**Background**

We build automated cells for machine shops and packers. Our customers need a floor-standing, six-axis industrial robot arm that loads machine tools, picks and packs. The arms now in these cells carry too little for a double gripper with two workpieces. We would take 300 arms a year. Each runs from our own control cabinet.

**Goals**

- Payload 20 kg, gripper included, with its centre up to 150 mm ahead of the tool flange and 100 mm off the flange's axis.
- Reach 1,800 mm, from the vertical axis to the wrist centre.
- At least 160 degrees a second on the three main axes and 350 on the three wrist axes.
- At least 150 degrees each way about the vertical.
- Repeatability within 0.1 mm.
- With power off, every axis holds its load, and the arm still knows its position after two years in store.

**Constraints**

- Floor: four M20 anchors on a 300 mm square.
- Tool flange: ISO 9409-1-50-7-M6.
- Parked with its forearm level, the arm passes under a conveyor 1,700 mm above the floor.
- Mass at most 260 kg, for the cranes on site, and it is lifted in one piece.
- Indoors, among coolant mist and dust: IP54.
- Supply 200 V three-phase, 4.5 kW.
- If control fails at full speed and load, each of the three main axes must still be halted mechanically. The arm must be made fit again without taking it off its anchors.
- The maker machines castings and assembles. The volume doesn't pay for casting dies or injection moulds, and a piece close to a metre long doesn't fit its milling machine.

---

**What the stretched arm asks**

I start with the arm held straight out, because that pose sizes nearly everything. I split the reach into 160 mm from the vertical axis to the shoulder, 780 mm of upper arm, and a forearm of 848 mm that lies 145 mm above the elbow axis. The flange is 103 mm past the wrist centre, so with its offsets the load hangs up to 1.91 m from the shoulder: 20 × 9.81 × 1.91 = 375 N m.

The links add to that. I estimate 41 kg at 0.3 m, 24 kg at 0.83 m, 14 kg at 1.38 m and 5 kg at 1.65 m, which is about 585 N m. J2 therefore holds some 960 N m at rest. A 141:1 cycloidal reducer rated at 1,000 N m, with 2,500 at peak, carries it, but only 40 N m is left. Every kilogram beyond the elbow counts.

The shoulder stands 530 mm up. At 700 mm, with the upper arm upright, the parked elbow would top out at 700 + 780 + 229 = 1,709 mm and hit the conveyor. At 530 it stops at 1,539.

**One arm beside the shoulder**

An upper arm with two cheeks would be stiffer. But the J2 motor lies on its axis and ends 220 mm from the centre plane, so the second cheek would have to pass outside it, and the arm would be over 470 mm wide. I hang a single hollow arm on one side and let the elbow bring the forearm back to the centre plane. The reducers' own bearings take the tilting. Swinging the stretched arm (about 170 kg m²) at 9 rad/s² puts at most 1,530 N m through the J2 bearing, which is good for 2,700.

**Getting the leads past J1 and J4**

Six motors need six power leads and six encoder leads. A motor on the J1 axis would be simplest, but it would push the bundle outside the turning joint. I use a hollow reducer, with the motor 100 mm aside driving it through 22 and 78 teeth. The 34 mm bundle rises through a 52 mm bore. Over 1.1 m of free harness, 165 degrees is 150 degrees a metre, and the cable is made for 360. Eight leads go on in a conduit that loops behind the shoulder and climbs inside the upper arm.

J4 is a hollow strain wave unit, driven by a belt from the motor beside it. Four wrist leads pass its 28 mm sleeve with their M12 connectors on.

For the wrist I weigh motors behind the elbow, with nested shafts through the forearm, against motors in the wrist fork. Nested shafts would fill the hollow J4 and need more gears. Motors in the fork weigh 1.5 and 1.1 kg and cost J2 about 37 N m, which is in the total above. I take the fork. J5 is driven by belt. J6 has a belt, a cross shaft and a pair of spiral mitre gears, so bending J5 also turns J6's input, and the controller must correct for it.

**Torque, axis by axis**

- J1 carries no weight. 170 × 9 = 1,530 N m, against 2,400 at peak.
- J3 holds about 360 N m against 410 rated.
- J4 and J5 see the load 272 mm from their axes: with the wrist's own weight about 55 N m, against 66 and 63.
- J6 holds 20 × 9.81 × 0.1 = 20 N m against 22.
- The brakes hold more than each of these loads. On J2 it is 20 N m × 141 = 2,820 N m, and on J3 to J6 1,008, 100, 104 and 35.

At top speed the motors turn between 4,040 and 5,800 rpm, each inside its limit.

In motion the tightest component is J4's crossed roller bearing, good for 580 N m. At rest it already bears about 285. Each rad/s² of J2 adds about 50, so J2 may accelerate at roughly 6 rad/s² when stretched out, and needs over half a second to reach full speed. A larger unit would widen and load the elbow, where J2 has little to spare. I accept the gentler ramps, and the controller must plan them from the load that is entered.

**Iron inboard, aluminium outboard**

At 300 a year, sand castings with milled seats suit the links. Most faces to be milled get 3 mm of stock. Base, turret and upper arm are ductile iron. From the elbow outward the castings are A356. The forearm tube, 100 mm outside and 87 inside, sees 580 N m / 41,900 mm³ = 14 MPa, so strength doesn't call for iron. The plain barrel alone would gain 2.8 kg in iron and take about 31 of J2's last 40 N m.

The upper arm is about 960 mm long and misses the mill, so it is screwed down on the maker's router. Its sides and front are 7 mm and its back 8, thickening toward the open mouths at both ends. Those mouths are its weak spot: I estimate up to 143 MPa of alternating stress, when the arm reaches under its own foot, where the iron lasts under 145. A break would drop the forearm, so the mouths must be thickened until the stress is under 145 / 1.5 = 97 MPa, a usual margin for castings, and J2's load summed again. That must be tested with strain gauges.

The J1 pair runs at 9.3 m/s. The pinion is bought ground, and the wheel is hobbed last from steel already hardened and tempered, so no heat treatment distorts its teeth. Motors, reducers, belts, bearings and seals are bought. The battery case is printed in nylon, which needs no mould.

**Stops that are spent**

A full-speed run-in on J1 brings ½ × 170 × 3.25² = 900 J, and about 1,030 with the rotor. Rubber alone can't take that in a few millimetres, so something cheap must yield. On J1 a 25 mm steel pin bends. On J2 a square tube with a 2.5 mm wall folds at about 58 kN, using 18 of the 35 mm that it can give. On J3 a steel finger bends by about 13 mm to take 290 J. All are changed on the standing robot. If J2's drive still pushes, its 2,500 N m at 127 mm cancel 20 of those 58 kN, and the 38 that are left stop the 1,030 J in 27 mm. A 2 mm wall would fold at 40 kN and leave 20, which need 52 mm. The force grows with the wall to the power of 5/3, so 2.5 mm give 40 × 1.25^(5/3) = 58 kN.

The harder blow also tilts J1's bearing with 58 kN × 127 mm = 7,370 N m while the tube folds, and with 74 kN × 127 mm = 9,400 N m as the first fold starts, against the 3,920 that it is rated for. Within 18 mm it brakes the arm at 3.25² / (2 × 18 / 127) = 37 rad/s², which puts about 285 + 37 × 50 = 2,100 N m on J4's bearing, good for 580. Both bearings, J2's and the arm's lug must be checked for it, and the pin and finger for a drive that pushes. Unless the reducers' makers allow such a single shock, J2 needs a softer stop with a longer way, or J1 and J4 need larger units.

The wrist axes have no stops of their own. If J4's control fails, the wrist leads are twisted, and torn ones could put 200 V on the forearm. J4 still lacks a stop just past its 150 degrees. It must take ½ × 20 × 0.272² × 7.9² = 46 J from the load alone, with the rotor's share and the drive's push on top. That asks for a piece that yields, held between two aluminium castings, and its shape and seats have to be worked out.

**Sealing, assembly and service**

Most pilots are sealed with O-rings. Covers on milled faces get 1 mm nitrile squeezed to 0.8. Covers on cast faces get 3 mm foam, which spacers hold at 2. The J3 motor's pilot is only 4 mm long, too short to centre the motor and carry a ring round it, so its O-ring lies under the pilot's end. The battery case stands on a seat milled into the base.

The J1 reducer is bolted to the turret on the bench, and the turret is lowered over the cable tube and bolted from inside the base. J1 and J2 motors, upper arm, elbow and forearm follow. The wrist is built on the bench. The finished harness is fed from the elbow down to the base, and split frames and clamps close round it. Each wrist motor has a loop of lead, so it comes out far enough to be unplugged. Three M12 threads in the turret take eye bolts for a sling.

**Against the brief**

- Payload at the stated offsets: the rated torques meet it at rest on every axis but J2. There it isn't shown, with only 4% to spare on estimated masses: the links must be weighed, and lightened if they take more than that. Acceleration is limited by J4's bearing, and the moment that the J5 and J6 bearings can take is still to be confirmed. For lasting work it is missed until the upper arm's mouths are thickened.
- Reach: met, 160 + 780 + 860 = 1,800 mm. A forearm of 845 mm would miss it by 3 mm, and the longer tube costs J2 only about 1 N m.
- Speeds: met, 186, 186 and 200 degrees a second on the main axes, where 160 are asked, and 452, 400 and 555 on the wrist, where 350 are.
- Turn about the vertical: met, 165 degrees each way for the 150 asked.
- Repeatability: to be tested. The J1 gears' 0.14 mm of backlash alone is 0.09 mm at full reach if a point is approached from both sides.
- Holding without power: met by the brakes.
- Position in store: met with a fresh cell, 8.5 Ah / 0.3 mA = 3.2 years, against two.
- Anchors and tool flange: met, with four 22 mm holes for M20 on a 300 mm square, and seven M6 threads on a 50 mm circle.
- Parked height: met, 1,539 mm under a conveyor at 1,700.
- Mass: about 220 kg by estimate, and 233 when I add up the links. Met on either figure, as 260 are allowed, to be weighed. The one-piece lift is to be tried for balance.
- IP54: to be tested. The battery case has a rubber gasket under its foot and one under its lid; without them, only the socket under it would keep mist out of the base. The J2 and J3 motors are sealed with O-rings, as J1's is.
- Supply: 200 V met, as J2's motor needs 153 V at top speed. The 4.5 kW is to be measured on a working cycle. J2 and J3 lifting together at full speed take 960 × 3.25 + 360 × 3.49 = 4,380 W before losses, so the controller must cap the joint draw, unless the buyer confirms that 4.5 kW is a mean.
- Mechanical halt: not shown while J2's blow exceeds what J1's and J4's bearings are rated for. With that settled, it is to be tested at full speed on all three axes, also with a drive that still pushes, and the bearings of J1, J2 and J4 are to be checked for damage afterwards. On J2 the tube has the way for it, 27 of 35 mm with the drive pushing. The spent pieces are changed with the arm on its anchors.
- Volume and shop: met without casting dies or injection moulds, but milling isn't yet shown for the upper arm. That the router can bore its iron seats to H7 has to be proved on a trial casting, or a larger mill found.

**What comes next**

The model that follows has neither the thicker mouths nor the J4 stop yet. Release waits for both, and for the checks and tests above.

design.py (build123d, millimetres) builds the pieces and their assembly, and ends with product, the parts list, where each made piece names the folder of its shop programs. Its other words: bodies: what moves as one, the first standing still; joins: how the copies of a body hold; joints: a tree, each at 0 in the pose drawn; couples: gears, screws, belts and cables; cables: drawn only; order: each copy with the way it comes from, and how far; show: about six seconds of the product at work; stands: false if it is held, hung or bolted down; mounted: what a wall, door or bench holds; yearly: how many are made in a year; spec: the ratings, loads, sizes and flows of such a product; drives: what moves each axis; tools: tool points with their payload. Part 1 of 5:

FILE: design.py
"""Six-axis industrial robot arm: 20 kg payload, 1,800 mm reach. x points forward, y toward the motors, z up."""
import math
from functools import cache
from typing import NamedTuple

from build123d import *


# ---------------------------------------------------------------- axes
SHOULDER_X, SHOULDER_Z = 160, 530
UPPER_ARM, ELBOW_RISE, FOREARM, HAND = 780, 145, 848, 103
ELBOW_Z = SHOULDER_Z + UPPER_ARM
ROLL_Z = ELBOW_Z + ELBOW_RISE
WRIST_X = SHOULDER_X + FOREARM

# ---------------------------------------------------------------- shop sizes
STOCK, DRAFT = 3, 1.5  # on the machined faces of castings; degrees
SLOPE = math.tan(math.radians(1.1))  # draft of long faces
LEAD_IN, BLEND = 0.5, 3  # chamfer of bores and pilots; radius of cast inside corners
EDGE_BREAK = 0.4  # cut edges of the castings that a hand meets are broken by so much on the mill
PLAY, PRESS = 0.03, 0.02  # of pilots and sliding bearing rings; interference of pressed rings and pins
PIN_SHANK, PIN_ROOM = 2, 0.5  # a locating pin's shank is so much longer than thick; room over its head
RUBBER, GASKET = 1, 0.8  # gaskets on machined faces: as cut, and as squeezed
FOAM, SPACER = 3, (5.3, 10, 2)  # gaskets on cast faces are closed-cell foam; the screws bear on spacers, which set the squeeze
WASHER = (4.3, 9, 0.8)  # ISO 7089 M4
CORD, CORD_GAP, CORD_ROOM = 2, 1.6, 2.7  # O-rings: the cord, the gap that squeezes it, and the room beside it
DRILL_POINT = 140
PITCH = {3: 0.5, 4: 0.7, 5: 0.8, 6: 1, 8: 1.25, 10: 1.5, 12: 1.75, 16: 2}
CLEARANCE = {3: 3.4, 4: 4.5, 5: 5.5, 6: 6.6, 8: 9, 10: 11, 12: 13.5, 16: 17.5}
HEAD = {3: 5.5, 4: 7, 5: 8.5, 6: 10, 8: 13, 10: 16, 12: 18, 16: 24}  # ISO 4762
KEY = {10: (3, 1.4), 12: (4, 1.8), 14: (5, 2.3), 19: (6, 2.8), 22: (6, 2.8)}  # DIN 6885: width, depth in the hub
# Each axis has a pair of marks that line up at zero: a pointer and a groove on J1, two grooves on the others. They give the motor's turn, and its encoder gives the angle within that turn.
MARK_WIDTH, MARK_DEPTH = 3.2, 2


class Motor(NamedTuple):
    """An AC servo motor, named by its rated power and torque and its top speed; z = 0 is its flange face, and the shaft points to +z."""
    name: str
    frame: float
    length: float
    flange: float
    pilot: float
    pilot_length: float
    bolt_circle: float
    screw: int
    shaft: int
    shaft_length: float
    brake: float  # length of the brake section
    encoder: float  # length of the encoder cap
    plugs: tuple  # distance of the power and the encoder socket behind the flange
    grams: tuple  # stator, rotor, brake, encoder


BIG_MOTOR = Motor("AC servo motor 3 kW, 9.55 N m at 3000 rpm, 4500 rpm, 130 frame, with 24 V brake 20 N m, absolute encoder and shaft oil seal", 130, 240, 14, 110, 6, 145, 8, 22, 55, 52, 46, (105, 220), (5600, 2300, 1300, 400))
MID_MOTOR = Motor("AC servo motor 1.5 kW, 4.77 N m, 5000 rpm, 100 frame, with 24 V brake 8 N m and absolute encoder", 100, 218, 12, 95, 4, 115, 8, 19, 55, 50, 40, (57, 202), (3300, 1300, 750, 250))
SMALL_MOTOR = Motor("AC servo motor 400 W, 1.27 N m, 6000 rpm, 60 frame, with 24 V brake 1.3 N m and absolute encoder", 60, 114, 7, 50, 3, 70, 5, 14, 30, 26, 22, (50, 102), (850, 330, 250, 70))
HAND_MOTOR = SMALL_MOTOR._replace(name="AC servo motor 200 W, 0.64 N m, 6000 rpm, 60 frame, with 24 V brake 0.7 N m and absolute encoder", length=96, plugs=(34, 84), grams=(560, 220, 250, 70))


class Reducer(NamedTuple):
    """A reducer unit; z = 0 is the face that its flange seats on, and the output looks to +z."""
    name: str
    ratio: float
    flange: float
    thick: float
    body: float
    below: float  # how far the body reaches behind the seat
    above: float  # and in front of it
    bolt_circle: float
    screws: int
    screw: int
    output: float
    face: float  # height of the output face
    seat: float  # depth of the output's pilot, where an O-ring seals it
    output_circle: float
    output_angles: tuple
    output_screw: int
    dowel: int
    bearing: tuple  # main bearing: bore, outside, width
    bearing_z: tuple
    grams: tuple  # case, output, input, one main bearing


def evenly(count, start=0):
    return tuple(start + 360 * k / count for k in range(count))


def three_groups(first):
    return tuple(middle + step for middle in evenly(3, first) for step in (-33, -11, 11, 33))


J1_UNIT = Reducer("cycloidal reducer, hollow, size 120C, 36.75 to 1, 1176 N m, moment 3920 N m, bore 64", 36.75, 248, 66, 200, 7, 66, 226, 16, 10, 190, 75, 7, 142, evenly(9, 20), 12, 10,
                  (172, 206, 16), (4, 48), (7000, 11000, 1000, 1000))
J2_UNIT = Reducer("cycloidal reducer, size 100N, 141 to 1, 1000 N m, moment 2700 N m, with input gear", 141, 208, 24, 172, 38, 24, 190, 16, 8, 160, 34, 8, 124, three_groups(-90), 10, 10,
                  (140, 164, 12), (-34, 8), (4200, 8300, 400, 500))
J3_UNIT = Reducer("cycloidal reducer, size 42N, 126 to 1, 412 N m, moment 1660 N m, with input gear", 126, 159, 22, 130, 32, 22, 145, 16, 6, 118, 31, 8, 90, three_groups(90), 8, 8,
                  (102, 122, 10), (-28, 8), (1900, 3500, 400, 250))
J4_UNIT = Reducer("strain wave reducer, hollow unit size 32, 50 to 1, 76 N m, moment 580 N m, bore 36, with crossed roller bearing", 50, 147, 17, 115, 32.5, 17, 132, 12, 5, 97, 25, 6, 72, evenly(12, 15), 5, 5,
                  (100, 122, 13), (2.5,), (2500, 1100, 400, 400))
J5_UNIT = Reducer("strain wave reducer, unit size 25, 80 to 1, 63 N m, with input shaft and crossed roller bearing", 80, 110, 8, 88, 4, 37, 100, 12, 4, 76, 45, 6, 57, evenly(12)[1:], 4, 4,
                  (64, 82, 10), (26,), (900, 520, 200, 150))
J6_UNIT = Reducer("strain wave reducer, unit size 20, 50 to 1, 25 N m, with input shaft and crossed roller bearing", 50, 98, 10, 74, 26, 10, 90, 12, 3, 78, 12, 0, 70, evenly(12, 15), 3, 3,
                  (53, 69, 8), (-5,), (550, 270, 70, 90))
FLEXSPLINE = {J4_UNIT: (81, 44), J5_UNIT: (61, 12), J6_UNIT: (51, 15)}  # its diameter, and that of the input shaft

# ---------------------------------------------------------------- base (origin: the floor under J1)
FOOT, FOOT_TOP, FOOT_RELIEF, FOOT_CORNER, FOOT_PAD = 350, 20, 4, 17, 51
ANCHOR_SQUARE, ANCHOR_HOLE = 300, 22  # for M20 anchors
FOOT_DOWEL, FOOT_DOWEL_AT = 10, (-128, 160)
DRUM_FOOT_D, DRUM_TOP_D, DRUM_TOP = 334, 318, 237
BASE_WALL, BASE_DECK, BOX_WALL = 12, 28, 16
DRUM_TOP_WALL = 15  # the drum's wall thickens toward the deck, from which it is fed as it freezes
BOX_BACK, BOX_WIDTH, BOX_TOP = -275, 246, 226
BOX_WINDOW, BOX_WINDOW_Z = (170, 150), 115
BOX_PLATE, BOX_PLATE_T, BOX_PLATE_EDGE, FLOOR_Z, FLOOR_T = (214, 194), 4, 9, 7, 2
SOCKETS, SOCKET_W, SOCKET_DEPTH = ((140, -54), (113, 10)), 43, 22  # length and place of the power and the encoder socket (sizes 24B and 16B)
BOARD, BOARD_T, BOARD_Y, STANDOFF, STANDOFF_THREAD = (120, 34), 1.6, 53, (4.2, 12), 5
BOARD_HOLES = [(x, y) for x in (-55, 0, 55) for y in (-12.5, 12.5)]
BOARD_INPUTS, BOARD_OUTPUTS = [(-48, 3), (-37, 3)], [(11 * k - 8, 3) for k in range(6)]
EARTH_AT, HARNESS_X, BOX_BOSS = (-215, 50), -170, 4  # the earth screw and the harness clamp sit on bosses under the top of the rear box
HARNESS_CLAMP, HARNESS_INSERT = (54.5, 72, 34, 16), (57, 8)  # NW48: bore, screw pitch, height of the middle, width; each of the two rubber inserts that it squeezes, as cut
PORT_SEAT = (20, 2)  # the recess round the J1 grease plug
GREASE_R, RISER_RING, PORT_RING, CARRIER_RING = 62, 8, 14, 99  # place of the J1 grease riser; bores of the O-rings that keep grease from the screws
GUARD_D, GUARD_BORE, GUARD_LENGTH, GUARD_FLANGE, GUARD_FLANGE_T, GUARD_CIRCLE = 60, 52, 163, 96, 4, 80
GUARD_LEAD = (56.5, 6.5)  # DIN 3760: a cone of 15 degrees opens the seal's lip
BATTERY_CASE, BATTERY_AT, LID_T = (58, 60, 44), (-194, -76), 2
CELL, CELL_X, CELL_SOCKET_X = (26.2, 50), -3, 19  # size C
CELL_SOCKET, CELL_SOCKET_TAIL, CELL_PLUG, CELL_PLUG_THREAD = (13, 3), (10, 12), (10, 26), (8, 6.5)  # M8 connector: diameters and lengths
ZERO_ANGLE, ZERO_R, ZERO_SIZE, ZERO_T, ZERO_HOLE = -104, 127, (36, 26, 66), 2, (16, 10)
# The J1 stop pin is the weak link of its stop: it bends at 38 to 50 kN, and takes the 1,030 J of a full run-in (arm, load and rotor) in 24 mm.
# It is changed on the standing robot: the bent end is sawn off, the shank is lifted out of its boss under the J2 motor, and a new pin is dropped in.
STOP_R, STOP_PIN, STOP_BOSS = 148, (25, 59), 50  # diameter and free length of the pin; diameter of its boss
STOP_SHANK, STOP_CROSS_Z, STOP_CROSS_Y = (28, 46), 38, 24  # diameter and length; place of the cross screw's head
STOP_BLOCK, STOP_SUNK, STOP_GRIP, STOP_SCREW = (35, 31), 7, 14, 16  # side and height; a slot takes the blow, and the screw keeps the block from tipping while the pin bends
BUFFER = (25, 22, 5)  # the pad on a block's struck side

# ---------------------------------------------------------------- turret (origin: J1, on its underside)
TURRET_Z = DRUM_TOP - J1_UNIT.seat + J1_UNIT.face
J2_HEIGHT = SHOULDER_Z - TURRET_Z
PLATE_T, DECK_T, TAIL_X = 33, 72, -162
TURRET_PARTING, CHEEK_Y, J2_SEAT_Y, J2_MOTOR_Y = -40, -92, -105, -20
SHOULDER_R, SCOOP_WALL = 116, 11
SCOOP_RIM = [(-26, 350), (9, 262), (53, 160), (53, 0)]  # y, z
GEAR_MODULE, PINION_TEETH, WHEEL_TEETH = 2, 22, 78
GEAR_DISTANCE = GEAR_MODULE * (PINION_TEETH + WHEEL_TEETH) / 2
WHEEL_Z, WHEEL_WIDTH, WHEEL_BORE, WHEEL_CIRCLE, WHEEL_JIG_CIRCLE = 17, 16, 70, 106, 134
# The pair runs at 9.3 m/s, so no tooth is used as quenched: the pinion is bought ground, and the wheel is hobbed last, from steel that is sold hardened and tempered (300 HB).
# Its flanks bear 420 MPa at rated and 690 at peak torque, of the 750 that they last under.
PINION_WIDTH, PINION_HUB, BACKLASH = 18, (38, 31), 0.14
END_WASHER, MOTOR_SHOULDER = (6.4, 30, 4), (6, 1)  # they clamp the pinion; the shoulder is so much thicker than the shaft and proud of the pilot
CENTRE_BEARING, CENTRE_BEARING_Z = (80, 100, 10), 36
BEARING_FLOAT = 0.4  # over its outer ring, so that the J1 case screws don't clamp through its balls
PINION_ROOM = 44  # under the pinion's screw; it opens into the centre gear's room with blunt edges
GUARD_SEAL, INPUT_SEAL = (60, 80, 8), (35, 52, 7)
# J2 runs in with up to 1,030 J (arm, load, rotor and gravity). Its lug then folds a square tube, at 58 kN (74 to start) and in 18 of the 35 mm that the tube gives, or in 27 if the drive pushes on; the tube is changed.
J2_STOP_R, J2_STOPS = 127, ((-74, -1), (184, 1))  # the angle of each buffer's face, and the way of the blow
CRUSH_TUBE, CRUSH_CORNER, CRUSH_TRIGGER, TUBE_BUFFER = (25, 2.5, 50), 4, (5, 36), (10, 8)  # side, wall, length; the hole that starts the first fold, and its place; the buffer's head and shank
CRUSH_LEDGE, CRUSH_SCREW_AT, ABUTMENT = (14, 4.5), 8, (35, 28)  # length and height of the ledge that the tube's foot is screwed on, and of the cast block behind it
J2_STOP_SEAT, J2_STOP_SEAT_Y = (49, 118), -102
# Three DIN 580 M12 eye bolts and a three-leg sling lift it, with J2 at 8 and J3 at 80 degrees. The centre of mass then lies inside the eyes and 120 mm under them, and the sling clears the elbow.
EYE_BOSS, EYE_THREAD = (30, 38), 23
DECK_EYE, PLATE_EYE = (-56, -68, 71), (-125, 88, 29)
LUG_Y, LUG_HOLE_Z, DRAIN_AT = -140, 12, (22, 150, 44)
HOOD_X, HOOD_WIDTH, HOOD_HEIGHT, HOOD_WALL, HOOD_ENDS, HOOD_LUG = (-72, 56), 66, 90, 5, (12, 7), 7
HOOD_OUTLET, HOOD_ENTRY = 50, 48  # heights above its sealing face
HOOD_LUG_STOCK = 2  # milled off each lug, so that its screw bears on a cut face

# ---------------------------------------------------------------- upper arm (origin: J2)
ARM_BACK, ARM_WALL = -173, 8  # its flat face, toward the joints
ARM_SKIN = 7  # the beam's sides and front are thinner than its back, so that they freeze toward the risers that stand there
MOUTH_SKIN = {80: 15, 168: 10, 680: 12, 735: 14}  # they thicken toward the mouths, where the section is open and J1 bends it both ways: at these heights
MOUTH_FLOOR = {0: 11, UPPER_ARM: 9}  # the back's thickness in the mouth at each hub; the J2 lug stands on the lower one
HUB_FACE_Y, ARM_SEAT_Y, HUB_FLOOR_Y, ARM_SCREW_Y = -131, -139, -174, -163
LOWER_HUB_R, UPPER_HUB_R, HUB_RIM, HUB_RIM_Y = 107, 74, 11, (-194, -198)
# z, half width, y of the crease, half width of the flat, y of the flat
ARM_ROWS = [(0, 106, -191, 60, -222), (80, 90, -203, 56, -233), (168, 75, -216, 51, -241), (253, 66, -222, 47, -247), (350, 60, -225, 43, -251),
            (470, 56, -222, 38, -251), (590, 54, -214, 33, -246), (680, 58, -205, 33, -238), (780, 70, -189, 36, -220)]
LOWER_ARCH, UPPER_ARCH = (124, 42), (709, 33)  # centre and radius of each mouth's crown
ARM_PADS, ARM_PAD = (233, 575), (70, 24)
LUG, LUG_LENGTH = (44, 111, 145), 64  # the J2 lug: width, from and to what radius
LUG_BLEND = 20  # at its root, where the arm's back is worked hardest
# J3 runs in with up to 290 J (forearm, load, rotor and gravity). A steel finger on the arm's back then bends, at 16 to 25 kN and by 13 mm, and is changed.
FINGER_R, FINGER_LENGTH, FINGER_T, FINGER_HEAD, FINGER_NECK = 93, 60, 20, (36, 9), (18, 13)  # the head's width and height; the neck's width at its foot and its head
FINGER_Y, FINGER_FOOT, FINGER_SCREWS, FINGER_PAD, FINGER_BOSS_Y = -171, (86, 16), 68, (102, 14, 6), -188  # its foot sits in a slot across a pad
HUB_BOSS_R, HUB_RIB, HUB_RIB_Y, RIB_PAD, RIB_PAD_Z = (24, 13), 10, -186, (26, 14), 103
CLAMP_Z, CLAMP_Y, CLAMP_HOLES = (126, 704), -186, 48
CONDUIT_D, CONDUIT_Y = 34, -207
FITTING, FITTING_THREAD, FITTING_BORE = (48, 14, 42, 55), 32, 26  # collar: diameter, length; body: diameter, length; M32 x 1.5
FITTING_FLANGE, FITTING_SCREWS, FITTING_HOLE = (56, 6), 44, 44  # of the divisible fitting on the hood
HARNESS_GROMMET, HARNESS_SEAT, INLET_SEAT = (50, 8), 48, 14.5  # one grips the leads at each end of the conduit: as cut; the bore that squeezes it; that bore's depth in the elbow

# ---------------------------------------------------------------- elbow (origin: J3)
ELBOW_FRONT, ELBOW_BACK, ELBOW_PARTING, ELBOW_WALL = 140, -65, -40, 7
ELBOW_SECTION = [(-78, 105, 12), (-47, 66.2, 8), (ELBOW_PARTING, 66, 0), (108, 69, 10), (130, 104, 10), (130, 200, 10), (114, 226, 8), (ELBOW_PARTING, 229, 0), (-47, 228.8, 8), (-78, 172, 12)]  # y, z, radius
ELBOW_DRUM_R, J3_SEAT_Y, J3_MOTOR_Y = 87, -108, 10
J3_STOP_R, J3_STOP_ANGLES, J3_BUFFER, J3_BUFFER_BOSS, J3_BUFFER_SCREW = 95, (12.5, 148), (26, 22), 35, 12
BUFFER_BUSH, BUSH_SUNK = (13, 20, 22), 12  # bore, outside, length; it passes the blow to its seat, so that the screw isn't bent
FRONT_POCKET_R, FRONT_POCKET_DEPTH, PORT_AT, PORT_BOSS = 79, 15, (5, -14), (32, 26, 5)
INLET_AT, INLET_Y, INLET_SIZE, INLET_T, INLET_WALL = (28, 127), -84, 72, 4, 19
CAP_DEPTH, CAP_WALL = 72, 4
CAP_ENTRY = (60, 116)  # where the J3 leads leave the rear cover
BELT_PITCH, J4_TEETH, J4_BELT_TEETH, J4_BELT_W, J4_BELT_X = 5, (26, 40), 65, 12, 63.5  # HTD 5M
J4_MOTOR_X, MOTOR_PLATE_T, PLATE_TRAVEL, J4_RIB_T = 43, 5, 5, 9
J4_INPUT_X, J4_INPUT_D, J4_INPUT_CIRCLE, J4_BORE = 74.5, 54, 45, 36
SLEEVE_D, SLEEVE_BORE, SLEEVE_BACK, SLEEVE_FLANGE = 33, 28, 126, (58, 3)  # its mouth stands 17 mm behind the pulley
J4_PULLEY_RECESS = (53.5, 5)  # sinks the heads of the pulley's screws
JUNCTION_AT, JUNCTION_T, JUNCTION_SOCKETS, JUNCTION_SCREWS = (-34, -10, 176), 2, [(x, y) for y in (16, -8) for x in (-12, 12)], [(-12, -28), (12, -28)]  # where the wrist's leads unplug
M12_TAIL, M12_FLANGE, M12_THREAD, M12_PLUG = (13, 14), (18, 4), (12, 16), (15, 36)  # diameters and lengths; the sockets pass the cable sleeve
PITCH_LINE, BELT_BACK, GROOVE = 0.575, 1.2, (3.4, 2.2)  # HTD 5M: over the pulley's tips, under the belt's back; width and depth of a groove

# ---------------------------------------------------------------- forearm tube (origin: the J4 output face)
TUBE_X = SHOULDER_X + ELBOW_FRONT + J4_UNIT.face
TUBE_D, TUBE_BORE, TUBE_LENGTH = 100, 87, 375
TUBE_FLANGE_D, TUBE_FLANGE_T, TUBE_CIRCLE = 131, 12, 116
TUBE_SEAT, TUBE_HOLE, TUBE_SPIGOT = J4_UNIT.seat, 54, (94, 6)
GUSSET, TUBE_NUB = (66, 9), (9, 70)

# ---------------------------------------------------------------- wrist (origin: where J4, J5 and J6 meet)
FORK_BACK = TUBE_X + TUBE_LENGTH - WRIST_X
FORK_R, FORK_LENGTH, FORK_SIDE, FORK_GAP, FORK_THROAT, FORK_WALL = 68, 220, 78, 54, -87, 7
BAY_R, BAY_FLOOR = 56, 63
WRIST_TEETH, WRIST_BELT_W, WRIST_BELT_Y, J5_BELT_TEETH, J6_BELT_TEETH = 24, 9, 82, 112, 80  # HTD 5M
J5_MOTOR_X, J6_MOTOR_X = (BELT_PITCH * (WRIST_TEETH - teeth) / 2 for teeth in (J5_BELT_TEETH, J6_BELT_TEETH))
COVER_HEIGHT, COVER_WALL, COVER_CROWN, COVER_SCREW_R, COVER_SCREW_PITCH = 20, 4, 22, 62, 82
BARREL_R, BARREL_SIDE, NOSE_R, NOSE_X = 66, 52, 50, 78
NOSE_PAD = (20, 14, 52)  # length, width and height of the pad that carries the J6 zero mark
BARREL_PORT_ANGLES, BODY_NECK = (110, -130), 36
SUPPORT_BEARING, SHAFT_BEARING, SHAFT_SEAL = (60, 78, 10), (15, 28, 7), (15, 26, 7)
# The spiral mitre gears run at 7.3 m/s and dip in semi-fluid grease. Their sizes along the axis are from the wrist centre.
MITRE_MODULE, MITRE_TEETH, MITRE_FACE, MITRE_SPIRAL, MITRE_BACK, MITRE_FRONT, MITRE_HUB, MITRE_BORE, MITRE_BACKLASH = 1.5, 20, 7, 35, 30, 11, 24, 10, 0.1
GEAR_SHIM, BEARING_SHIM = (10.05, 16, 1), (20, 27.9, 0.5)  # DIN 988, picked in steps of 0.05: one sets each gear's mounting distance, and one makes the retainer clamp the bearings
TRUNNION_FLANGE, TRUNNION_CIRCLE, TRUNNION_SPIGOT, TRUNNION_NOSE, CAP_FLANGE_T = (87, 6), 78, (68, 6), (46, 5), 6
RETAINER, RETAINER_CIRCLE, SHAFT_KEY = (44, 23, 2), 37, 10
TOOL_RIM, TOOL_RECESS, TOOL_DEPTH, TOOL_CIRCLE, TOOL_THREAD, TOOL_PIN = 63, 31.5, 6, 50, 6, 6  # ISO 9409-1-50-7-M6, which takes 50-4-M6 too
TOOL_SPIGOT = (40, 2)
MITRE_SCREW_Z, SHAFT_COLLAR, KEYSEAT_R, PULLEY_HALF = 23, (18, 13), 3.2, WRIST_BELT_W / 2 + 2

# ---------------------------------------------------------------- leads (0 is an axis's power lead, 1 its encoder lead) and small bought parts
POWER_LEAD, ENCODER_LEAD = {1: 13, 2: 13, 3: 11.5, 4: 7, 5: 7, 6: 7}, 5.5
CONDUIT_RING, SLEEVE_RING = 9.3, 6  # radii on which the leads lie side by side
# radius and angle of each lead in the bundle that rises through J1, which is as thick as the conduit
BUNDLE = {(1, 0): (7.4, 117), (2, 0): (7.4, -117), (3, 0): (7.1, 0), (4, 0): (11.1, 180), (5, 0): (11.5, 54), (6, 0): (11.5, -54),
          (1, 1): (14.1, 28), (2, 1): (14.1, -28), (3, 1): (14.1, 154), (4, 1): (14.1, -154), (5, 1): (14.1, 81), (6, 1): (14.1, -81)}
INSERT_SPREAD = 1.5  # the bundle lies so much wider in the base's clamp, where each lead has its own hole
# radius and angle of each lead in the conduit
CONDUIT_LEADS = {(3, 0): (0, 0), **{lead: (CONDUIT_RING, angle) for lead, angle in (((3, 1), 270), ((4, 0), 320), ((4, 1), 10), ((5, 0), 60), ((5, 1), 110), ((6, 0), 165), ((6, 1), 220))}}
INSERT_TURN, INLET_TURN, SLIT = -58, 34, 0.5  # how the bundle arrives in the base's clamp and in the elbow; the slit by which a lead goes into rubber
ENTRY_FRAME, ENTRY_WINDOW, ENTRY_SCREWS, ENTRY_GRIP = (72, 58, 17), (44, 36), (60, 40), 14  # a split cable entry, whose window passes the plugs
HOOD_LEADS = dict(zip([(1, 0), (1, 1), (2, 1), (2, 0)], [(-10.5, -9.5), (10.5, -9.5), (10.5, 9.5), (-10.5, 9.5)]))
CAP_LEADS = {(3, 0): (-10.5, 9.5), (3, 1): (10.5, 9.5)}
GROMMET, GROMMET_SEAT = (88, 8), 86  # as cut, and the bore that squeezes it
GROMMET_LEADS = {(5, 0): (-18, -20), (5, 1): (-8, 26), (6, 0): (22, -18), (6, 1): (22, 18)}  # y, z
PLUG_LENGTH, CLIP_EAR, CONDUIT_CLIP = 7, 6, (CONDUIT_D + 0.2, CLAMP_HOLES, CLAMP_Y - CONDUIT_Y, 14)  # NW29: bore, screw pitch, height of the middle, width
INPUT_THREAD, J2_INPUT_SCREW, J3_INPUT_SCREW = 13, 50, 70  # M6, from the input gear into the motor shaft
SEAL_WASHER = (6.7, 11, 1)  # under each of these screws: it keeps the grease out of the gear's bore and keyway, which lead to the motor


# ================================================================ planes, patterns and outlines
def up(z, x=0, y=0):
    return Plane((x, y, z), (1, 0, 0), (0, 0, 1))


def down(z, x=0, y=0):
    return Plane((x, y, z), (1, 0, 0), (0, 0, -1))


def near(y, x=0, z=0):
    return Plane((x, y, z), (1, 0, 0), (0, -1, 0))


def far(y, x=0, z=0):
    return Plane((x, y, z), (1, 0, 0), (0, 1, 0))


def front(x, y=0, z=0):
    return Plane((x, y, z), (0, 1, 0), (1, 0, 0))


def back(x, y=0, z=0):
    return Plane((x, y, z), (0, 1, 0), (-1, 0, 0))


def polar(r, angle, x=0, y=0):
    return x + r * math.cos(math.radians(angle)), y + r * math.sin(math.radians(angle))


def bearing_of(x, y):
    return math.degrees(math.atan2(y, x))


def on_circle(d, angles):
    return [polar(d / 2, a) for a in angles]


def grid(w, h, x=0, y=0):
    return [(x - w / 2, y - h / 2), (x + w / 2, y - h / 2), (x + w / 2, y + h / 2), (x - w / 2, y + h / 2)]


def oblong(w, h, r, x=0, y=0):
    return [(u, v, r) for u, v in grid(w, h, x, y)]


def turned(corners, angle, x=0, y=0):
    c, s = math.cos(math.radians(angle)), math.sin(math.radians(angle))
    return [(x + p[0] * c - p[1] * s, y + p[0] * s + p[1] * c, *p[2:]) for p in corners]


def around(discs):
    """Corners (x, y, radius) of the outline that runs anticlockwise round discs (x, y, r), as a belt would."""
    normals = [math.atan2(b[1] - a[1], b[0] - a[0]) - math.acos((a[2] - b[2]) / math.dist(a[:2], b[:2])) for a, b in zip(discs, discs[1:] + discs[:1])]
    corners = []
    for k, (x, y, r) in enumerate(discs):
        sweep = (normals[k] - normals[k - 1]) % math.tau
        count = math.ceil(sweep / 2.2)
        for i in range(count):
            corners.append((*polar(r / math.cos(sweep / count / 2), math.degrees(normals[k - 1] + sweep * (i + 0.5) / count), x, y), r))
    return corners


def bends(corners):
    """For each corner of an anticlockwise outline: the corner, the way in, the way out, the turn and the radius."""
    points = [Vector(x, y) for x, y, _ in corners]
    for k, p in enumerate(points):
        a, b = (p - points[k - 1]).normalized(), (points[(k + 1) % len(points)] - p).normalized()
        yield p, a, b, math.atan2(a.cross(b).Z, a.dot(b)), corners[k][2]


def inset(corners, d, least=0):
    """The outline moved inward by d; no round corner gets tighter than least."""
    moved = []
    for p, a, b, turn, r in bends(corners):
        q = p + Vector(-(a + b).Y, (a + b).X) * (d / (1 + a.dot(b)))
        moved.append((q.X, q.Y, max(r - math.copysign(1, turn) * d, least) if r else 0))
    return moved


def arcs(corners):
    """For each corner: where its arc starts, its middle, its end, its centre and its turn."""
    for p, a, b, turn, r in bends(corners):
        run = r * math.tan(abs(turn) / 2)
        centre = p - a * run + Vector(-a.Y, a.X) * math.copysign(r, turn)
        yield p - a * run, centre + (p - centre).normalized() * r if r else p, p + b * run, centre, turn if r else 0


def outline(corners):
    edges, parts = [], list(arcs(corners))
    for (start, middle, end, _, turn), following in zip(parts, parts[1:] + parts[:1]):
        if turn:
            edges.append(Edge.make_three_point_arc(start, middle, end))
        if (following[0] - end).length > 1e-4:
            edges.append(Edge.make_line(end, following[0]))
    return Wire(edges)


def sharp(points):
    """Corners of a polygon, anticlockwise; a third number rounds that corner."""
    corners = [(p[0], p[1], p[2] if len(p) > 2 else 0) for p in points]
    area = sum(a[0] * b[1] - a[1] * b[0] for a, b in zip(corners, corners[1:] + corners[:1]))
    return corners if area > 0 else corners[::-1]


# ================================================================ solids that features are made of
def prism(plane, points, start, end):
    with BuildPart() as part:
        extrude(plane.offset(start) * Face(outline(sharp(points))), amount=end - start, dir=plane.z_dir)
    return part.part


def pad(plane, points, height, edge=0, draft=DRAFT):
    """A drafted extrusion from the plane, with its far edge rounded; a negative height goes against the normal."""
    with BuildPart() as part:
        top = inset(sharp(points), abs(height) * math.tan(math.radians(draft)), 1)
        loft([Face(outline(sharp(points))), Pos(0, 0, abs(height)) * Face(outline(top))], ruled=True)
        if edge:
            fillet(part.faces().sort_by(Axis.Z)[-1].edges(), edge)
    return plane * (part.part if height > 0 else part.part.mirror(Plane.XY))


def spun(plane, points):
    """A profile (radius, height, corner radius) revolved about the plane's normal."""
    with BuildPart() as part:
        revolve(Plane.XZ * Face(outline(sharp(points))), Axis.Z)
    return plane * part.part


def rod(plane, d, start, end):
    return Solid.make_cylinder(d / 2, abs(end - start), plane.offset(min(start, end)))


def shifted(plane, x, y):
    return Plane(plane.from_local_coords((x, y, 0)), plane.x_dir, plane.z_dir)


def drafted(part_at, low, high, start, end):
    """Outline (along the pull, across it) of a slab from start to end whose two faces lean away from the parting, never inside low and high."""
    rise = SLOPE * max(part_at - start, end - part_at)
    first, last = rise - SLOPE * (part_at - start), rise - SLOPE * (end - part_at)
    return [(start, low - first), (part_at, low - rise), (end, low - last), (end, high + last), (part_at, high + rise), (start, high + first)]


def draft_wedge(along, low, high, half):
    """Trims the two ends of a casting that is pulled along z, so that they lean away from the parting; along is "x" or "y"."""
    return prism(near(0) if along == "x" else front(0), [(u, z) for z, u in drafted(0, low, high, -half, half)], -400, 400)


# ================================================================ machined features
class Bore(NamedTuple):
    """A round recess or face: all within d is cleared from above the plane to depth under it."""
    name: str
    plane: Plane
    d: float
    depth: float = 0
    above: float = 0
    open: float = 0  # diameter that is cored or cut already
    fit: bool = False  # H7, with a lead-in
    boss: float = 0  # diameter that is left standing

    def solids(self):
        r, lead = self.d / 2, LEAD_IN * self.fit
        if self.boss or not self.fit:
            return [spun(self.plane, [(self.boss / 2, -self.depth), (r, -self.depth), (r, self.above), (self.boss / 2, self.above)])]
        return [spun(self.plane, [(0, -self.depth), (r, -self.depth), (r, -lead), (r + lead, 0), (0, 0)])]


class Pocket(NamedTuple):
    """A pocket or flat with a convex outline, cleared from above the plane to depth under it."""
    name: str
    plane: Plane
    corners: list
    depth: float = 0
    above: float = 0
    band: float = 0  # width of the rim, where the middle is open already

    def solids(self):
        return [prism(self.plane, self.corners, -self.depth, self.above)]


class Holes(NamedTuple):
    """Drilled, tapped or reamed holes from the plane down; a spot face or counterbore (diameter, height) ends on the plane."""
    name: str
    plane: Plane
    points: list
    d: float
    depth: float
    kind: str = "drill"
    through: bool = False
    spot: tuple = ()
    fine: float = 0  # pitch of a fine thread
    port: float = 0  # depth to which the tap drill goes on
    point: float = DRILL_POINT

    @property
    def pitch(self):
        return self.fine or PITCH[self.d]

    @property
    def drill(self):
        return round(self.d - self.pitch, 2) if self.kind == "tap" else self.d - 0.2 * (self.kind == "ream")

    @property
    def drilled(self):
        return self.port or self.depth + (0.5 if self.through else 3 * self.pitch if self.kind == "tap" else 1.5 * (self.kind == "ream"))

    def solids(self):
        r, core = self.d / 2, self.drill / 2
        tip = core / math.tan(math.radians(self.point / 2))
        if self.through:
            side = [(r, -self.drilled), (0, -self.drilled)]
        else:
            side = [(r, -self.depth)] + [(core, -self.depth)] * (core < r) + [(core, -self.drilled)] * (self.drilled > self.depth) + [(0, -self.drilled - tip)]
        top = [(0, self.spot[1]), (self.spot[0] / 2, self.spot[1]), (self.spot[0] / 2, 0)] if self.spot else [(0, 0)]
        hole = spun(Plane.XY, top + [(r, 0)] + side)
        return [shifted(self.plane, *p) * hole for p in self.points]

    def places(self, height=0):
        return [shifted(self.plane, *p).offset(height).location for p in self.points]


class BackFace(NamedTuple):
    """Faces on the far side of a flange, cut by a disc cutter that moves from enter to each of the points."""
    name: str
    plane: Plane  # the finished face; the normal points to the spindle
    moves: list  # (enter, point), or (enter, point, end) with an arc about the origin between the two; with one point on the x axis and whole set, the cutter goes all round
    cutter: float
    width: float
    whole: bool = False

    def solids(self):
        if self.whole:
            return [rod(self.plane, 2 * self.moves[0][1][0] + self.cutter, -self.width, 0)]
        with BuildSketch(mode=Mode.PRIVATE) as swept:
            for _, point, end in self.moves:
                SlotArc(Edge.make_circle(math.hypot(*point), start_angle=bearing_of(*point), end_angle=bearing_of(*end)), self.cutter)
        return [self.plane * Solid.extrude(face, (0, 0, -self.width)) for face in swept.faces()]


def machine(features):
    """Cuts the features from the part that is being built."""
    for feature in features:
        add(feature.solids(), mode=Mode.SUBTRACT)


def sealed_seat(name, plane, d, depth, cored):
    """A pilot bore with a step for an O-ring at its mouth."""
    return [Bore(name, plane.offset(-CORD_ROOM), d, depth - CORD_ROOM, CORD_ROOM, cored, True), Bore(name + ", O-ring step", plane, d + 2 * CORD_GAP, CORD_ROOM, 0, d)]


def face_seat(name, plane, bore, cut=0):
    """A recess for an O-ring that seals between two faces."""
    return Bore(name, plane, bore + 2 * CORD, CORD_GAP, 0, cut)


def zero_mark(plane, start, end, angle, depth=MARK_DEPTH, above=0):
    """A groove along a ray from the plane's origin."""
    return Pocket("zero mark", plane, turned(oblong(end - start, MARK_WIDTH, MARK_WIDTH / 2 - 0.05, (start + end) / 2), angle), depth, above)


def stop_slot(plane, r, angle):
    """The seat of a stop block; it is open outward."""
    return Pocket("stop block slot", plane, turned(oblong(STOP_BLOCK[0] + 16, STOP_BLOCK[0] + 0.2, 6.1, r + 1.5), angle), STOP_SUNK)


def entry_cuts(plane, wall):
    """The window and the screw holes of a cable entry frame."""
    return [Pocket("cable window", plane, oblong(*ENTRY_WINDOW, 6.1), wall), Holes("entry frame screws", plane, grid(*ENTRY_SCREWS), 4, wall, "tap", True)]


def case_points(unit):
    return on_circle(unit.bolt_circle, evenly(unit.screws, 180 / unit.screws))


def output_points(unit):
    return on_circle(unit.output_circle, unit.output_angles)


def motor_points(motor):
    return on_circle(motor.bolt_circle, evenly(4, 45))


def mirrored(points):
    """The same pattern as seen from the other side."""
    return [(x, -y) for x, y in points]


def dowel_hole(name, plane, points, d, **more):
    """The seat of a locating pin, which stands on its floor."""
    return Holes(name, plane, points, d, d + PIN_SHANK, "ream", **more)


def dowel_point(unit):
    if unit is J6_UNIT:
        return [polar(TOOL_CIRCLE / 2, 22.5)]
    return [polar(unit.output_circle / 2, {J1_UNIT: 120, J2_UNIT: 90, J3_UNIT: -90}.get(unit, 0))]


def belt_distance(teeth, small, large):
    """Centre distance of a toothed belt over two pulleys."""
    free = BELT_PITCH * (teeth - (small + large) / 2)
    return (free + math.sqrt(free ** 2 - 2 * (BELT_PITCH * (large - small) / math.pi) ** 2)) / 4


def stepped(start, steps, edge=LEAD_IN, solid=False, bore=False):
    """Profile (radius, height) of a turned outside or bore from its steps (diameter, length), with every edge chamfered."""
    way, points, z = -1 if bore else 1, [], start
    for k, (d, length) in enumerate(steps):
        for beside, end, into in ((k - 1, z, 1), (k + 1, z + length, -1)):
            rise = way * (d - steps[beside][0]) / 2 if 0 <= beside < len(steps) else math.inf
            size = min(edge, rise / 2)
            points += [(d / 2 - way * size, end), (d / 2, end + into * size)][::into] if size > 0.2 else [(d / 2, end)]
        z += length
    return [(0, start), *points, (0, z)] if solid else points


def lathed(outside, inside=()):
    """The solid between an outside and an inside profile."""
    return spun(Plane.XY, list(outside) + (list(inside)[::-1] or [(0, outside[-1][1]), (0, outside[0][1])]))


# ================================================================ base
CARRIER_Z, DECK_UNDER = DRUM_TOP - J1_UNIT.seat, DRUM_TOP - BASE_DECK
FLOOR_R = DRUM_FOOT_D / 2 - 4
BOX_SCREW_Y = (BOX_WIDTH - BASE_WALL) / 2
FOOT_OUTLINE = [turned([(FOOT / 2, side * (FOOT / 2 - FOOT_CORNER), 3)], a)[0] for a in evenly(4) for side in (-1, 1)]
FOOT_PAD_OUTLINE = [(FOOT / 2 - FOOT_PAD, FOOT / 2 - FOOT_PAD, 12), (FOOT / 2 - 0.5, FOOT / 2 - FOOT_PAD, 3), (FOOT / 2 - 0.5, FOOT / 2 - FOOT_CORNER - 0.5, 3),
                    (FOOT / 2 - FOOT_CORNER - 0.5, FOOT / 2 - 0.5, 3), (FOOT / 2 - FOOT_PAD, FOOT / 2 - 0.5, 3)]
FLOOR_POINTS = on_circle(2 * FLOOR_R, (20, 70, 110)) + [(BOX_BACK + 95, BOX_SCREW_Y), (BOX_BACK + 20, BOX_SCREW_Y), (BOX_BACK + BOX_WALL / 2, 40)]
FLOOR_HOLES = Holes("floor plate screws", down(FLOOR_Z), FLOOR_POINTS + mirrored(FLOOR_POINTS), 4, 9, "tap")
CARRIER_HOLES = Holes("J1 carrier screws", down(DECK_UNDER + 1), output_points(J1_UNIT), CLEARANCE[12], CARRIER_Z - DECK_UNDER - 1, through=True, spot=(22, 3))
CARRIER_DOWEL = dowel_hole("J1 carrier dowel", up(CARRIER_Z), mirrored(dowel_point(J1_UNIT)), J1_UNIT.dowel)
GUARD_Z = CARRIER_Z - GUARD_FLANGE_T - 5
GUARD_HOLES = Holes("guard tube screws", up(GUARD_Z), on_circle(GUARD_CIRCLE, evenly(4, 45)), 4, 7.5, "tap")
J1_STOP_X = 4 - STOP_R
J1_STOP_HOLE = Holes("J1 stop screw", up(DRUM_TOP - STOP_SUNK, J1_STOP_X), [(0, 0)], STOP_SCREW, BASE_DECK - STOP_SUNK + 1, "tap", True)
ZERO_HOLES = Holes("zero bracket screws", up(DRUM_TOP), turned([(ZERO_R + ZERO_HOLE[0], s * ZERO_HOLE[1]) for s in (-1, 1)], ZERO_ANGLE), 4, 9, "tap")
BATTERY_HOLES = Holes("battery case screws", up(BOX_TOP - GASKET), grid(BATTERY_CASE[0] - 12, BATTERY_CASE[1] - 12, *BATTERY_AT), 4, 8, "tap")
BOX_PLATE_HOLES = Holes("connector plate screws", back(BOX_BACK, 0, BOX_WINDOW_Z), [(x * (BOX_PLATE[0] / 2 - BOX_PLATE_EDGE), y * (BOX_PLATE[1] / 2 - BOX_PLATE_EDGE)) for x in (-1, 0, 1) for y in (-1, 0, 1) if x or y], 5, 9, "tap")
EARTH_HOLE = Holes("earth screw", down(DECK_UNDER - BOX_BOSS, *EARTH_AT), [(0, 0)], 5, 9, "tap", spot=(18, STOCK))
HARNESS_HOLES = Holes("harness clamp screws", down(DECK_UNDER - BOX_BOSS, HARNESS_X), [(0, s * HARNESS_CLAMP[1] / 2) for s in (-1, 1)], 5, 12, "tap", spot=(18, STOCK))
CELL_SOCKET_HOLE = Holes("cell socket", up(BOX_TOP - 1, *BATTERY_AT), [(CELL_SOCKET_X, 0)], CELL_SOCKET_TAIL[0], BOX_TOP - DECK_UNDER + 1, "tap", True, (15, 2), 0.75)
BASE_PORT = Holes("J1 grease port", front(DRUM_TOP_D / 2 + 1, 0, DRUM_TOP - 19), [(0, 0)], 10, 14, "tap", fine=1, port=102)
BASE_PORT_SEAT = Holes("J1 grease port recess", BASE_PORT.plane.offset(1), [(0, 0)], PORT_SEAT[0], PORT_SEAT[1] + 1, point=118)
ANCHOR_HOLES = Holes("anchor holes", down(0), grid(ANCHOR_SQUARE, ANCHOR_SQUARE), ANCHOR_HOLE, FOOT_TOP, through=True)
BASE_CUTS = [
    *[Pocket("foot pad", down(0), oblong(FOOT_PAD + 14, FOOT_PAD + 14, 12, x, y), 0, STOCK) for x, y in grid(FOOT - FOOT_PAD, FOOT - FOOT_PAD)],
    Pocket("reference edge", down(0), oblong(24, 80, 11, FOOT / 2 + 9.5), FOOT_TOP + 6, 12), ANCHOR_HOLES,
    Holes("foot dowel holes", down(0), [FOOT_DOWEL_AT, *mirrored([FOOT_DOWEL_AT])], FOOT_DOWEL, FOOT_TOP, "ream", True),
    Bore("floor plate seat", down(FLOOR_Z), 2 * FLOOR_R + 14, 0, FLOOR_Z - FOOT_RELIEF + 0.5, DRUM_FOOT_D - 2 * BASE_WALL - 4),
    Pocket("floor plate seat, rear", down(FLOOR_Z), oblong(190, BOX_WIDTH + 1, 11, BOX_BACK + 85), 0, FLOOR_Z - FOOT_RELIEF + 0.5, 30),
    FLOOR_HOLES, CARRIER_HOLES, EARTH_HOLE, HARNESS_HOLES,
    Bore("top face", up(DRUM_TOP), DRUM_TOP_D + 6, 0, STOCK, GUARD_BORE),
    *sealed_seat("J1 carrier seat", up(DRUM_TOP), J1_UNIT.output, J1_UNIT.seat, GUARD_BORE),
    Bore("guard tube recess", up(CARRIER_Z), GUARD_FLANGE + 2, CARRIER_Z - GUARD_Z, 0, GUARD_BORE),
    *sealed_seat("guard tube seat", up(GUARD_Z), GUARD_D, GUARD_Z - DECK_UNDER + 2, GUARD_BORE - 4),
    face_seat("inner O-ring step", up(CARRIER_Z), CARRIER_RING, GUARD_FLANGE), face_seat("riser O-ring recess", up(CARRIER_Z, GREASE_R), RISER_RING),
    CARRIER_DOWEL, GUARD_HOLES, stop_slot(up(DRUM_TOP), -J1_STOP_X, 180), J1_STOP_HOLE, ZERO_HOLES, BATTERY_HOLES,
    Holes("grease riser", up(CARRIER_Z), [(GREASE_R, 0)], 6, 13),
    Pocket("battery case seat", up(BOX_TOP - GASKET), oblong(BATTERY_CASE[0] + 4, BATTERY_CASE[1] + 28, 6.1, BATTERY_AT[0], BATTERY_AT[1] - 12), 0, 2),  # open to the side, so that it drains
    CELL_SOCKET_HOLE, BOX_PLATE_HOLES, BASE_PORT, BASE_PORT_SEAT]


def base_room():
    """The cored inside, which is open from below."""
    top, length = DRUM_TOP + STOCK, 178
    with BuildPart() as room:
        add(spun(up(0), [(0, FOOT_RELIEF), (DRUM_FOOT_D / 2 - BASE_WALL, FOOT_RELIEF), (DRUM_TOP_D / 2 - DRUM_TOP_WALL, DECK_UNDER - 1, 10), (GUARD_BORE / 2 - 1, DECK_UNDER - 1), (GUARD_BORE / 2 - 2, top), (0, top)]))
        add(pad(up(FOOT_RELIEF), oblong(length, BOX_WIDTH - 2 * BASE_WALL, 14, BOX_BACK + BOX_WALL + length / 2), DECK_UNDER - FOOT_RELIEF, 8))
        add(prism(back(BOX_BACK, 0, BOX_WINDOW_Z), oblong(*BOX_WINDOW, 14), -2 * BOX_WALL, 0))
        boss = spun(Plane.XY, [(0, -BOX_BOSS), (8, -BOX_BOSS), (7, 2), (0, 2)])
        add([place * boss for place in EARTH_HOLE.places() + HARNESS_HOLES.places()], mode=Mode.SUBTRACT)
    return room.part


@cache
def base_body():
    top = DRUM_TOP + STOCK
    with BuildPart() as base:
        add(spun(up(0), [(0, FOOT_RELIEF), (DRUM_FOOT_D / 2 + 0.5, FOOT_RELIEF), (DRUM_TOP_D / 2, top, 7), (0, top)]))
        side = [(BOX_BACK - 20, BOX_WIDTH / 2, 10), (-114, BOX_WIDTH / 2, 40), (-84, BOX_WIDTH / 2 + 14, 10), (-60, 100, 10)]  # it blends into the drum
        add(pad(up(FOOT_RELIEF), side + [(x, -y, r) for x, y, r in side[::-1]], BOX_TOP - FOOT_RELIEF, 4, 1.1))
        fillet([e for e in base.edges(Select.NEW) if e.center().Z > FOOT_TOP], 2 * BLEND)
        split(bisect_by=front(BOX_BACK))
        add(pad(up(FOOT_RELIEF), FOOT_OUTLINE, FOOT_TOP - FOOT_RELIEF, 1.5, 2))
        fillet(base.edges(Select.NEW).filter_by_position(Axis.Z, FOOT_TOP - 0.01, FOOT_TOP + 0.01), BLEND)
        for angle in evenly(4):
            add(pad(up(FOOT_RELIEF), turned(FOOT_PAD_OUTLINE, angle), -FOOT_RELIEF - STOCK, 0, 3))
    return base.part


def make_base():
    with BuildPart() as base:
        add(base_body())
        add(base_room(), mode=Mode.SUBTRACT)
        machine(BASE_CUTS)
    return base.part


# ================================================================ turret
def at_shoulder(facing, y):
    return facing(y, SHOULDER_X, J2_HEIGHT)

CHEEK_OUTLINE = around([(SHOULDER_X, J2_HEIGHT, SHOULDER_R), (18, 45, 15), (170, 59, 42), (140, 155, 136)])
PLATE_OUTLINE = [(62, -126, 90), (129, -62, 45), (131, TURRET_PARTING, 0), (126, 40, 120), (70, 172, 22), (-70, 172, 22), (-152, 108, 25), (TAIL_X + 2, 0, 10),
                 (TAIL_X, TURRET_PARTING, 0), (TAIL_X + 2, -86, 10), (-102, -92, 10), (-92, LUG_Y, 4), (14, LUG_Y, 4), (18, -126, 3)]  # it ends with the lug of the zero mark
DECK_OUTLINE = [(-50, -104, 50), (52, -104, 50), (99, -62, 22), (101, TURRET_PARTING, 0), (68, 169, 20), (-68, 169, 20), (-101, TURRET_PARTING, 0), (-100, -48, 10)]
J1_CASE_POINTS = on_circle(J1_UNIT.bolt_circle, evenly(J1_UNIT.screws, -90)[1:])  # none under the pinion
J1_CASE_HOLES = Holes("J1 case screws", down(0), J1_CASE_POINTS, J1_UNIT.screw, 18, "tap")
J1_CASE_DOWEL = dowel_hole("J1 case dowel", down(0), [polar(J1_UNIT.bolt_circle / 2, 180 + 180 / J1_UNIT.screws)], 8)
STOP_CROSS_HOLE = Holes("stop pin screw", far(STOP_CROSS_Y, STOP_R, STOP_CROSS_Z), [(0, 0)], CLEARANCE[6], STOP_CROSS_Y - STOP_SHANK[0] / 2 + 1, through=True, spot=(11, 4))
J1_MOTOR_AT = up(DECK_T, 0, GEAR_DISTANCE)
J1_MOTOR_HOLES = Holes("J1 motor screws", J1_MOTOR_AT, motor_points(BIG_MOTOR), BIG_MOTOR.screw, 14, "tap")
HOOD_SEAT = Plane((0, 0, DECK_T + 1.5 + 171 * SLOPE), (1, 0, 0), (0, SLOPE, 1))  # the deck as cast, with its draft
TOOLING_HOLES = Holes("tooling and strap holes", down(0), [(-140, 74), (-140, 2), (100, -62), (-88, -90)], 8.5, 62, through=True)
HOOD_HOLES = Holes("cable hood screws", HOOD_SEAT, [(HOOD_X[0] - 11, -29), (HOOD_X[0] - 11, 29), (HOOD_X[1] + ENTRY_FRAME[2] + 6, 0)], 5, 10, "tap")
J2_CASE_HOLES = Holes("J2 case screws", at_shoulder(near, J2_SEAT_Y), case_points(J2_UNIT), J2_UNIT.screw, 18, "tap")
CRUSH_END = TUBE_BUFFER[0] + CRUSH_TUBE[2]  # from a buffer's face to its abutment
CRUSH_SEAT = at_shoulder(near, J2_SEAT_Y - CRUSH_LEDGE[1])
J2_STOP_HOLES = Holes("crush tube screws", CRUSH_SEAT, [turned([(J2_STOP_R, way * (CRUSH_END - CRUSH_SCREW_AT))], angle)[0] for angle, way in J2_STOPS], 5, 12, "tap")
CHEEK_TOOLING = Holes("tooling holes", at_shoulder(near, J2_SEAT_Y), on_circle(J2_UNIT.bolt_circle, (0, 45, 67.5, 135, 180, 225, 270, 315)), 6.6, TURRET_PARTING - J2_SEAT_Y, through=True)
J2_MOTOR_HOLES = Holes("J2 motor screws", at_shoulder(far, J2_MOTOR_Y), motor_points(BIG_MOTOR), BIG_MOTOR.screw, 14, "tap")
J2_PORT = Holes("J2 grease port", at_shoulder(far, TURRET_PARTING), [(-77, 0)], 10, 12, "tap", fine=1, port=27)
J1_PORT = Holes("J1 grease vent", up(DECK_T + 1), [(-30, -66)], 10, 12, "tap", fine=1, port=38)
EYE_TOP = J2_HEIGHT + SHOULDER_R + 11
EYE_HOLES = [Holes("lifting eye", up(z, x, y), [(0, 0)], 12, EYE_THREAD, "tap", spot=(EYE_BOSS[0] + 2, 3)) for x, y, z in ((SHOULDER_X, TURRET_PARTING, EYE_TOP - 1), DECK_EYE)]
EYE_HOLES += [Holes("lifting eye", down(0, *PLATE_EYE[:2]), [(0, 0)], 12, PLATE_T, "tap", True), Bore("lifting eye seat", up(PLATE_EYE[2], *PLATE_EYE[:2]), EYE_BOSS[0] + 2, 0, 4)]
DRAIN_HOLE = Holes("scoop drain", down(*DRAIN_AT), [(0, 0)], 10, 10, "tap", True, (18, 4))
FIXTURE_HOLES = [Holes("fixture holes", near(y, 0, LUG_HOLE_Z), [(x, 0) for x in places], d, 10, "tap") for y, places, d in ((LUG_Y, [5], 8), (LUG_Y, [-22, -82], 5), (-88, [-149], 5))]
SEAL_Z, GUARD_TOP = CENTRE_BEARING_Z + CENTRE_BEARING[2] + 1, DECK_UNDER + GUARD_LENGTH - TURRET_Z
TURRET_CUTS = [
    Pocket("underside", down(0), sharp([(TAIL_X - 12, -185, 12), (STOP_R + 37, -185, 12), (STOP_R + 37, 152, 12), (TAIL_X - 12, 152, 12)]), 0, 6),
    zero_mark(down(0), ZERO_R - 2, ZERO_R + 24, -ZERO_ANGLE),
    *sealed_seat("J1 case seat", down(0), J1_UNIT.body, J1_UNIT.below + 0.5, 156),
    Bore("centre gear room", down(J1_UNIT.below), 168, CENTRE_BEARING_Z - J1_UNIT.below, 0, 88),
    Bore("centre bearing seat", down(CENTRE_BEARING_Z), CENTRE_BEARING[1] + PLAY, CENTRE_BEARING[2] + BEARING_FLOAT, 0, 68, True),
    Bore("bearing relief", down(SEAL_Z - 1), CENTRE_BEARING[1] - 7, 1, 0, 68),
    Bore("guard tube seal seat", down(SEAL_Z), GUARD_SEAL[1], GUARD_SEAL[2], 0, GUARD_BORE - 8, True),
    Bore("guard tube hole", down(SEAL_Z + GUARD_SEAL[2]), GUARD_D + 4, GUARD_TOP + 2 - SEAL_Z - GUARD_SEAL[2], 0, GUARD_BORE - 8),
    Bore("cable hole", down(GUARD_TOP + 2), GUARD_BORE, DECK_T + 5 - GUARD_TOP, 0, GUARD_BORE - 8),
    Bore("stop pin seat", down(0, STOP_R), STOP_SHANK[0], STOP_SHANK[1] + 2, 0, 0, True), STOP_CROSS_HOLE,
    J1_CASE_HOLES, J1_CASE_DOWEL, DRAIN_HOLE, TOOLING_HOLES,
    Pocket("motor seat", J1_MOTOR_AT, oblong(170, 148, 11, 0, 8), 0, 6),
    *sealed_seat("J1 motor pilot", J1_MOTOR_AT, BIG_MOTOR.pilot, BIG_MOTOR.pilot_length + 0.5, 52),
    Bore("pinion screw room", up(WHEEL_Z - 5, 0, GEAR_DISTANCE), PINION_ROOM, 5, 1),
    J1_MOTOR_HOLES, HOOD_HOLES, J1_PORT, *EYE_HOLES,
    Bore("J2 case face", at_shoulder(near, J2_SEAT_Y), 2 * SHOULDER_R - 6, 0, STOCK, J2_UNIT.body - 8),
    *sealed_seat("J2 case seat", at_shoulder(near, J2_SEAT_Y), J2_UNIT.body, J2_UNIT.below + 1, 130),
    *[Pocket("crush tube seat", CRUSH_SEAT, turned(oblong(J2_STOP_SEAT[0], 22, 6.1, J2_STOP_R - 2, way * (CRUSH_END - 11)), angle), 0, ABUTMENT[1] - CRUSH_LEDGE[1] + 0.5) for angle, way in J2_STOPS],
    zero_mark(at_shoulder(near, J2_SEAT_Y), J2_UNIT.flange / 2 + 1, SHOULDER_R + 2, 90, 8),
    J2_CASE_HOLES, J2_STOP_HOLES, CHEEK_TOOLING, *FIXTURE_HOLES,
    Pocket("J2 motor face", at_shoulder(far, J2_MOTOR_Y), oblong(BIG_MOTOR.frame + 10, BIG_MOTOR.frame + 10, 20), 0, STOCK),
    *sealed_seat("J2 motor pilot", at_shoulder(far, J2_MOTOR_Y), BIG_MOTOR.pilot, BIG_MOTOR.pilot_length + 1, 0),
    Bore("J2 input seal seat", at_shoulder(far, J2_MOTOR_Y - BIG_MOTOR.pilot_length - 1), INPUT_SEAL[1], INPUT_SEAL[2] + 3, 0, 0, True),
    Bore("J2 input hole", at_shoulder(far, J2_MOTOR_Y - BIG_MOTOR.pilot_length - INPUT_SEAL[2] - 4), INPUT_SEAL[0] + 9, 26),
    J2_MOTOR_HOLES, J2_PORT]


def turret_room():
    """The cored rooms of the centre gear and the pinion."""
    with BuildPart() as room:
        add(spun(up(0), [(0, -8), (J1_UNIT.body / 2 - 4, -8), (J1_UNIT.body / 2 - 4, 4), (81, 4, 3), (80, CENTRE_BEARING_Z - STOCK, 5), (46, CENTRE_BEARING_Z - STOCK, 3), (46, SEAL_Z - 4, 3), (36, SEAL_Z - 4, 3),
                         (36, SEAL_Z + 5, 3), (GUARD_BORE / 2 - STOCK, SEAL_Z + 5, 3), (GUARD_BORE / 2 - STOCK, DECK_T + 8), (0, DECK_T + 8)]))
        add(spun(up(0, 0, GEAR_DISTANCE), [(0, 12), (27, 12, 3), (28, DECK_T + 8), (0, DECK_T + 8)]))
    return room.part
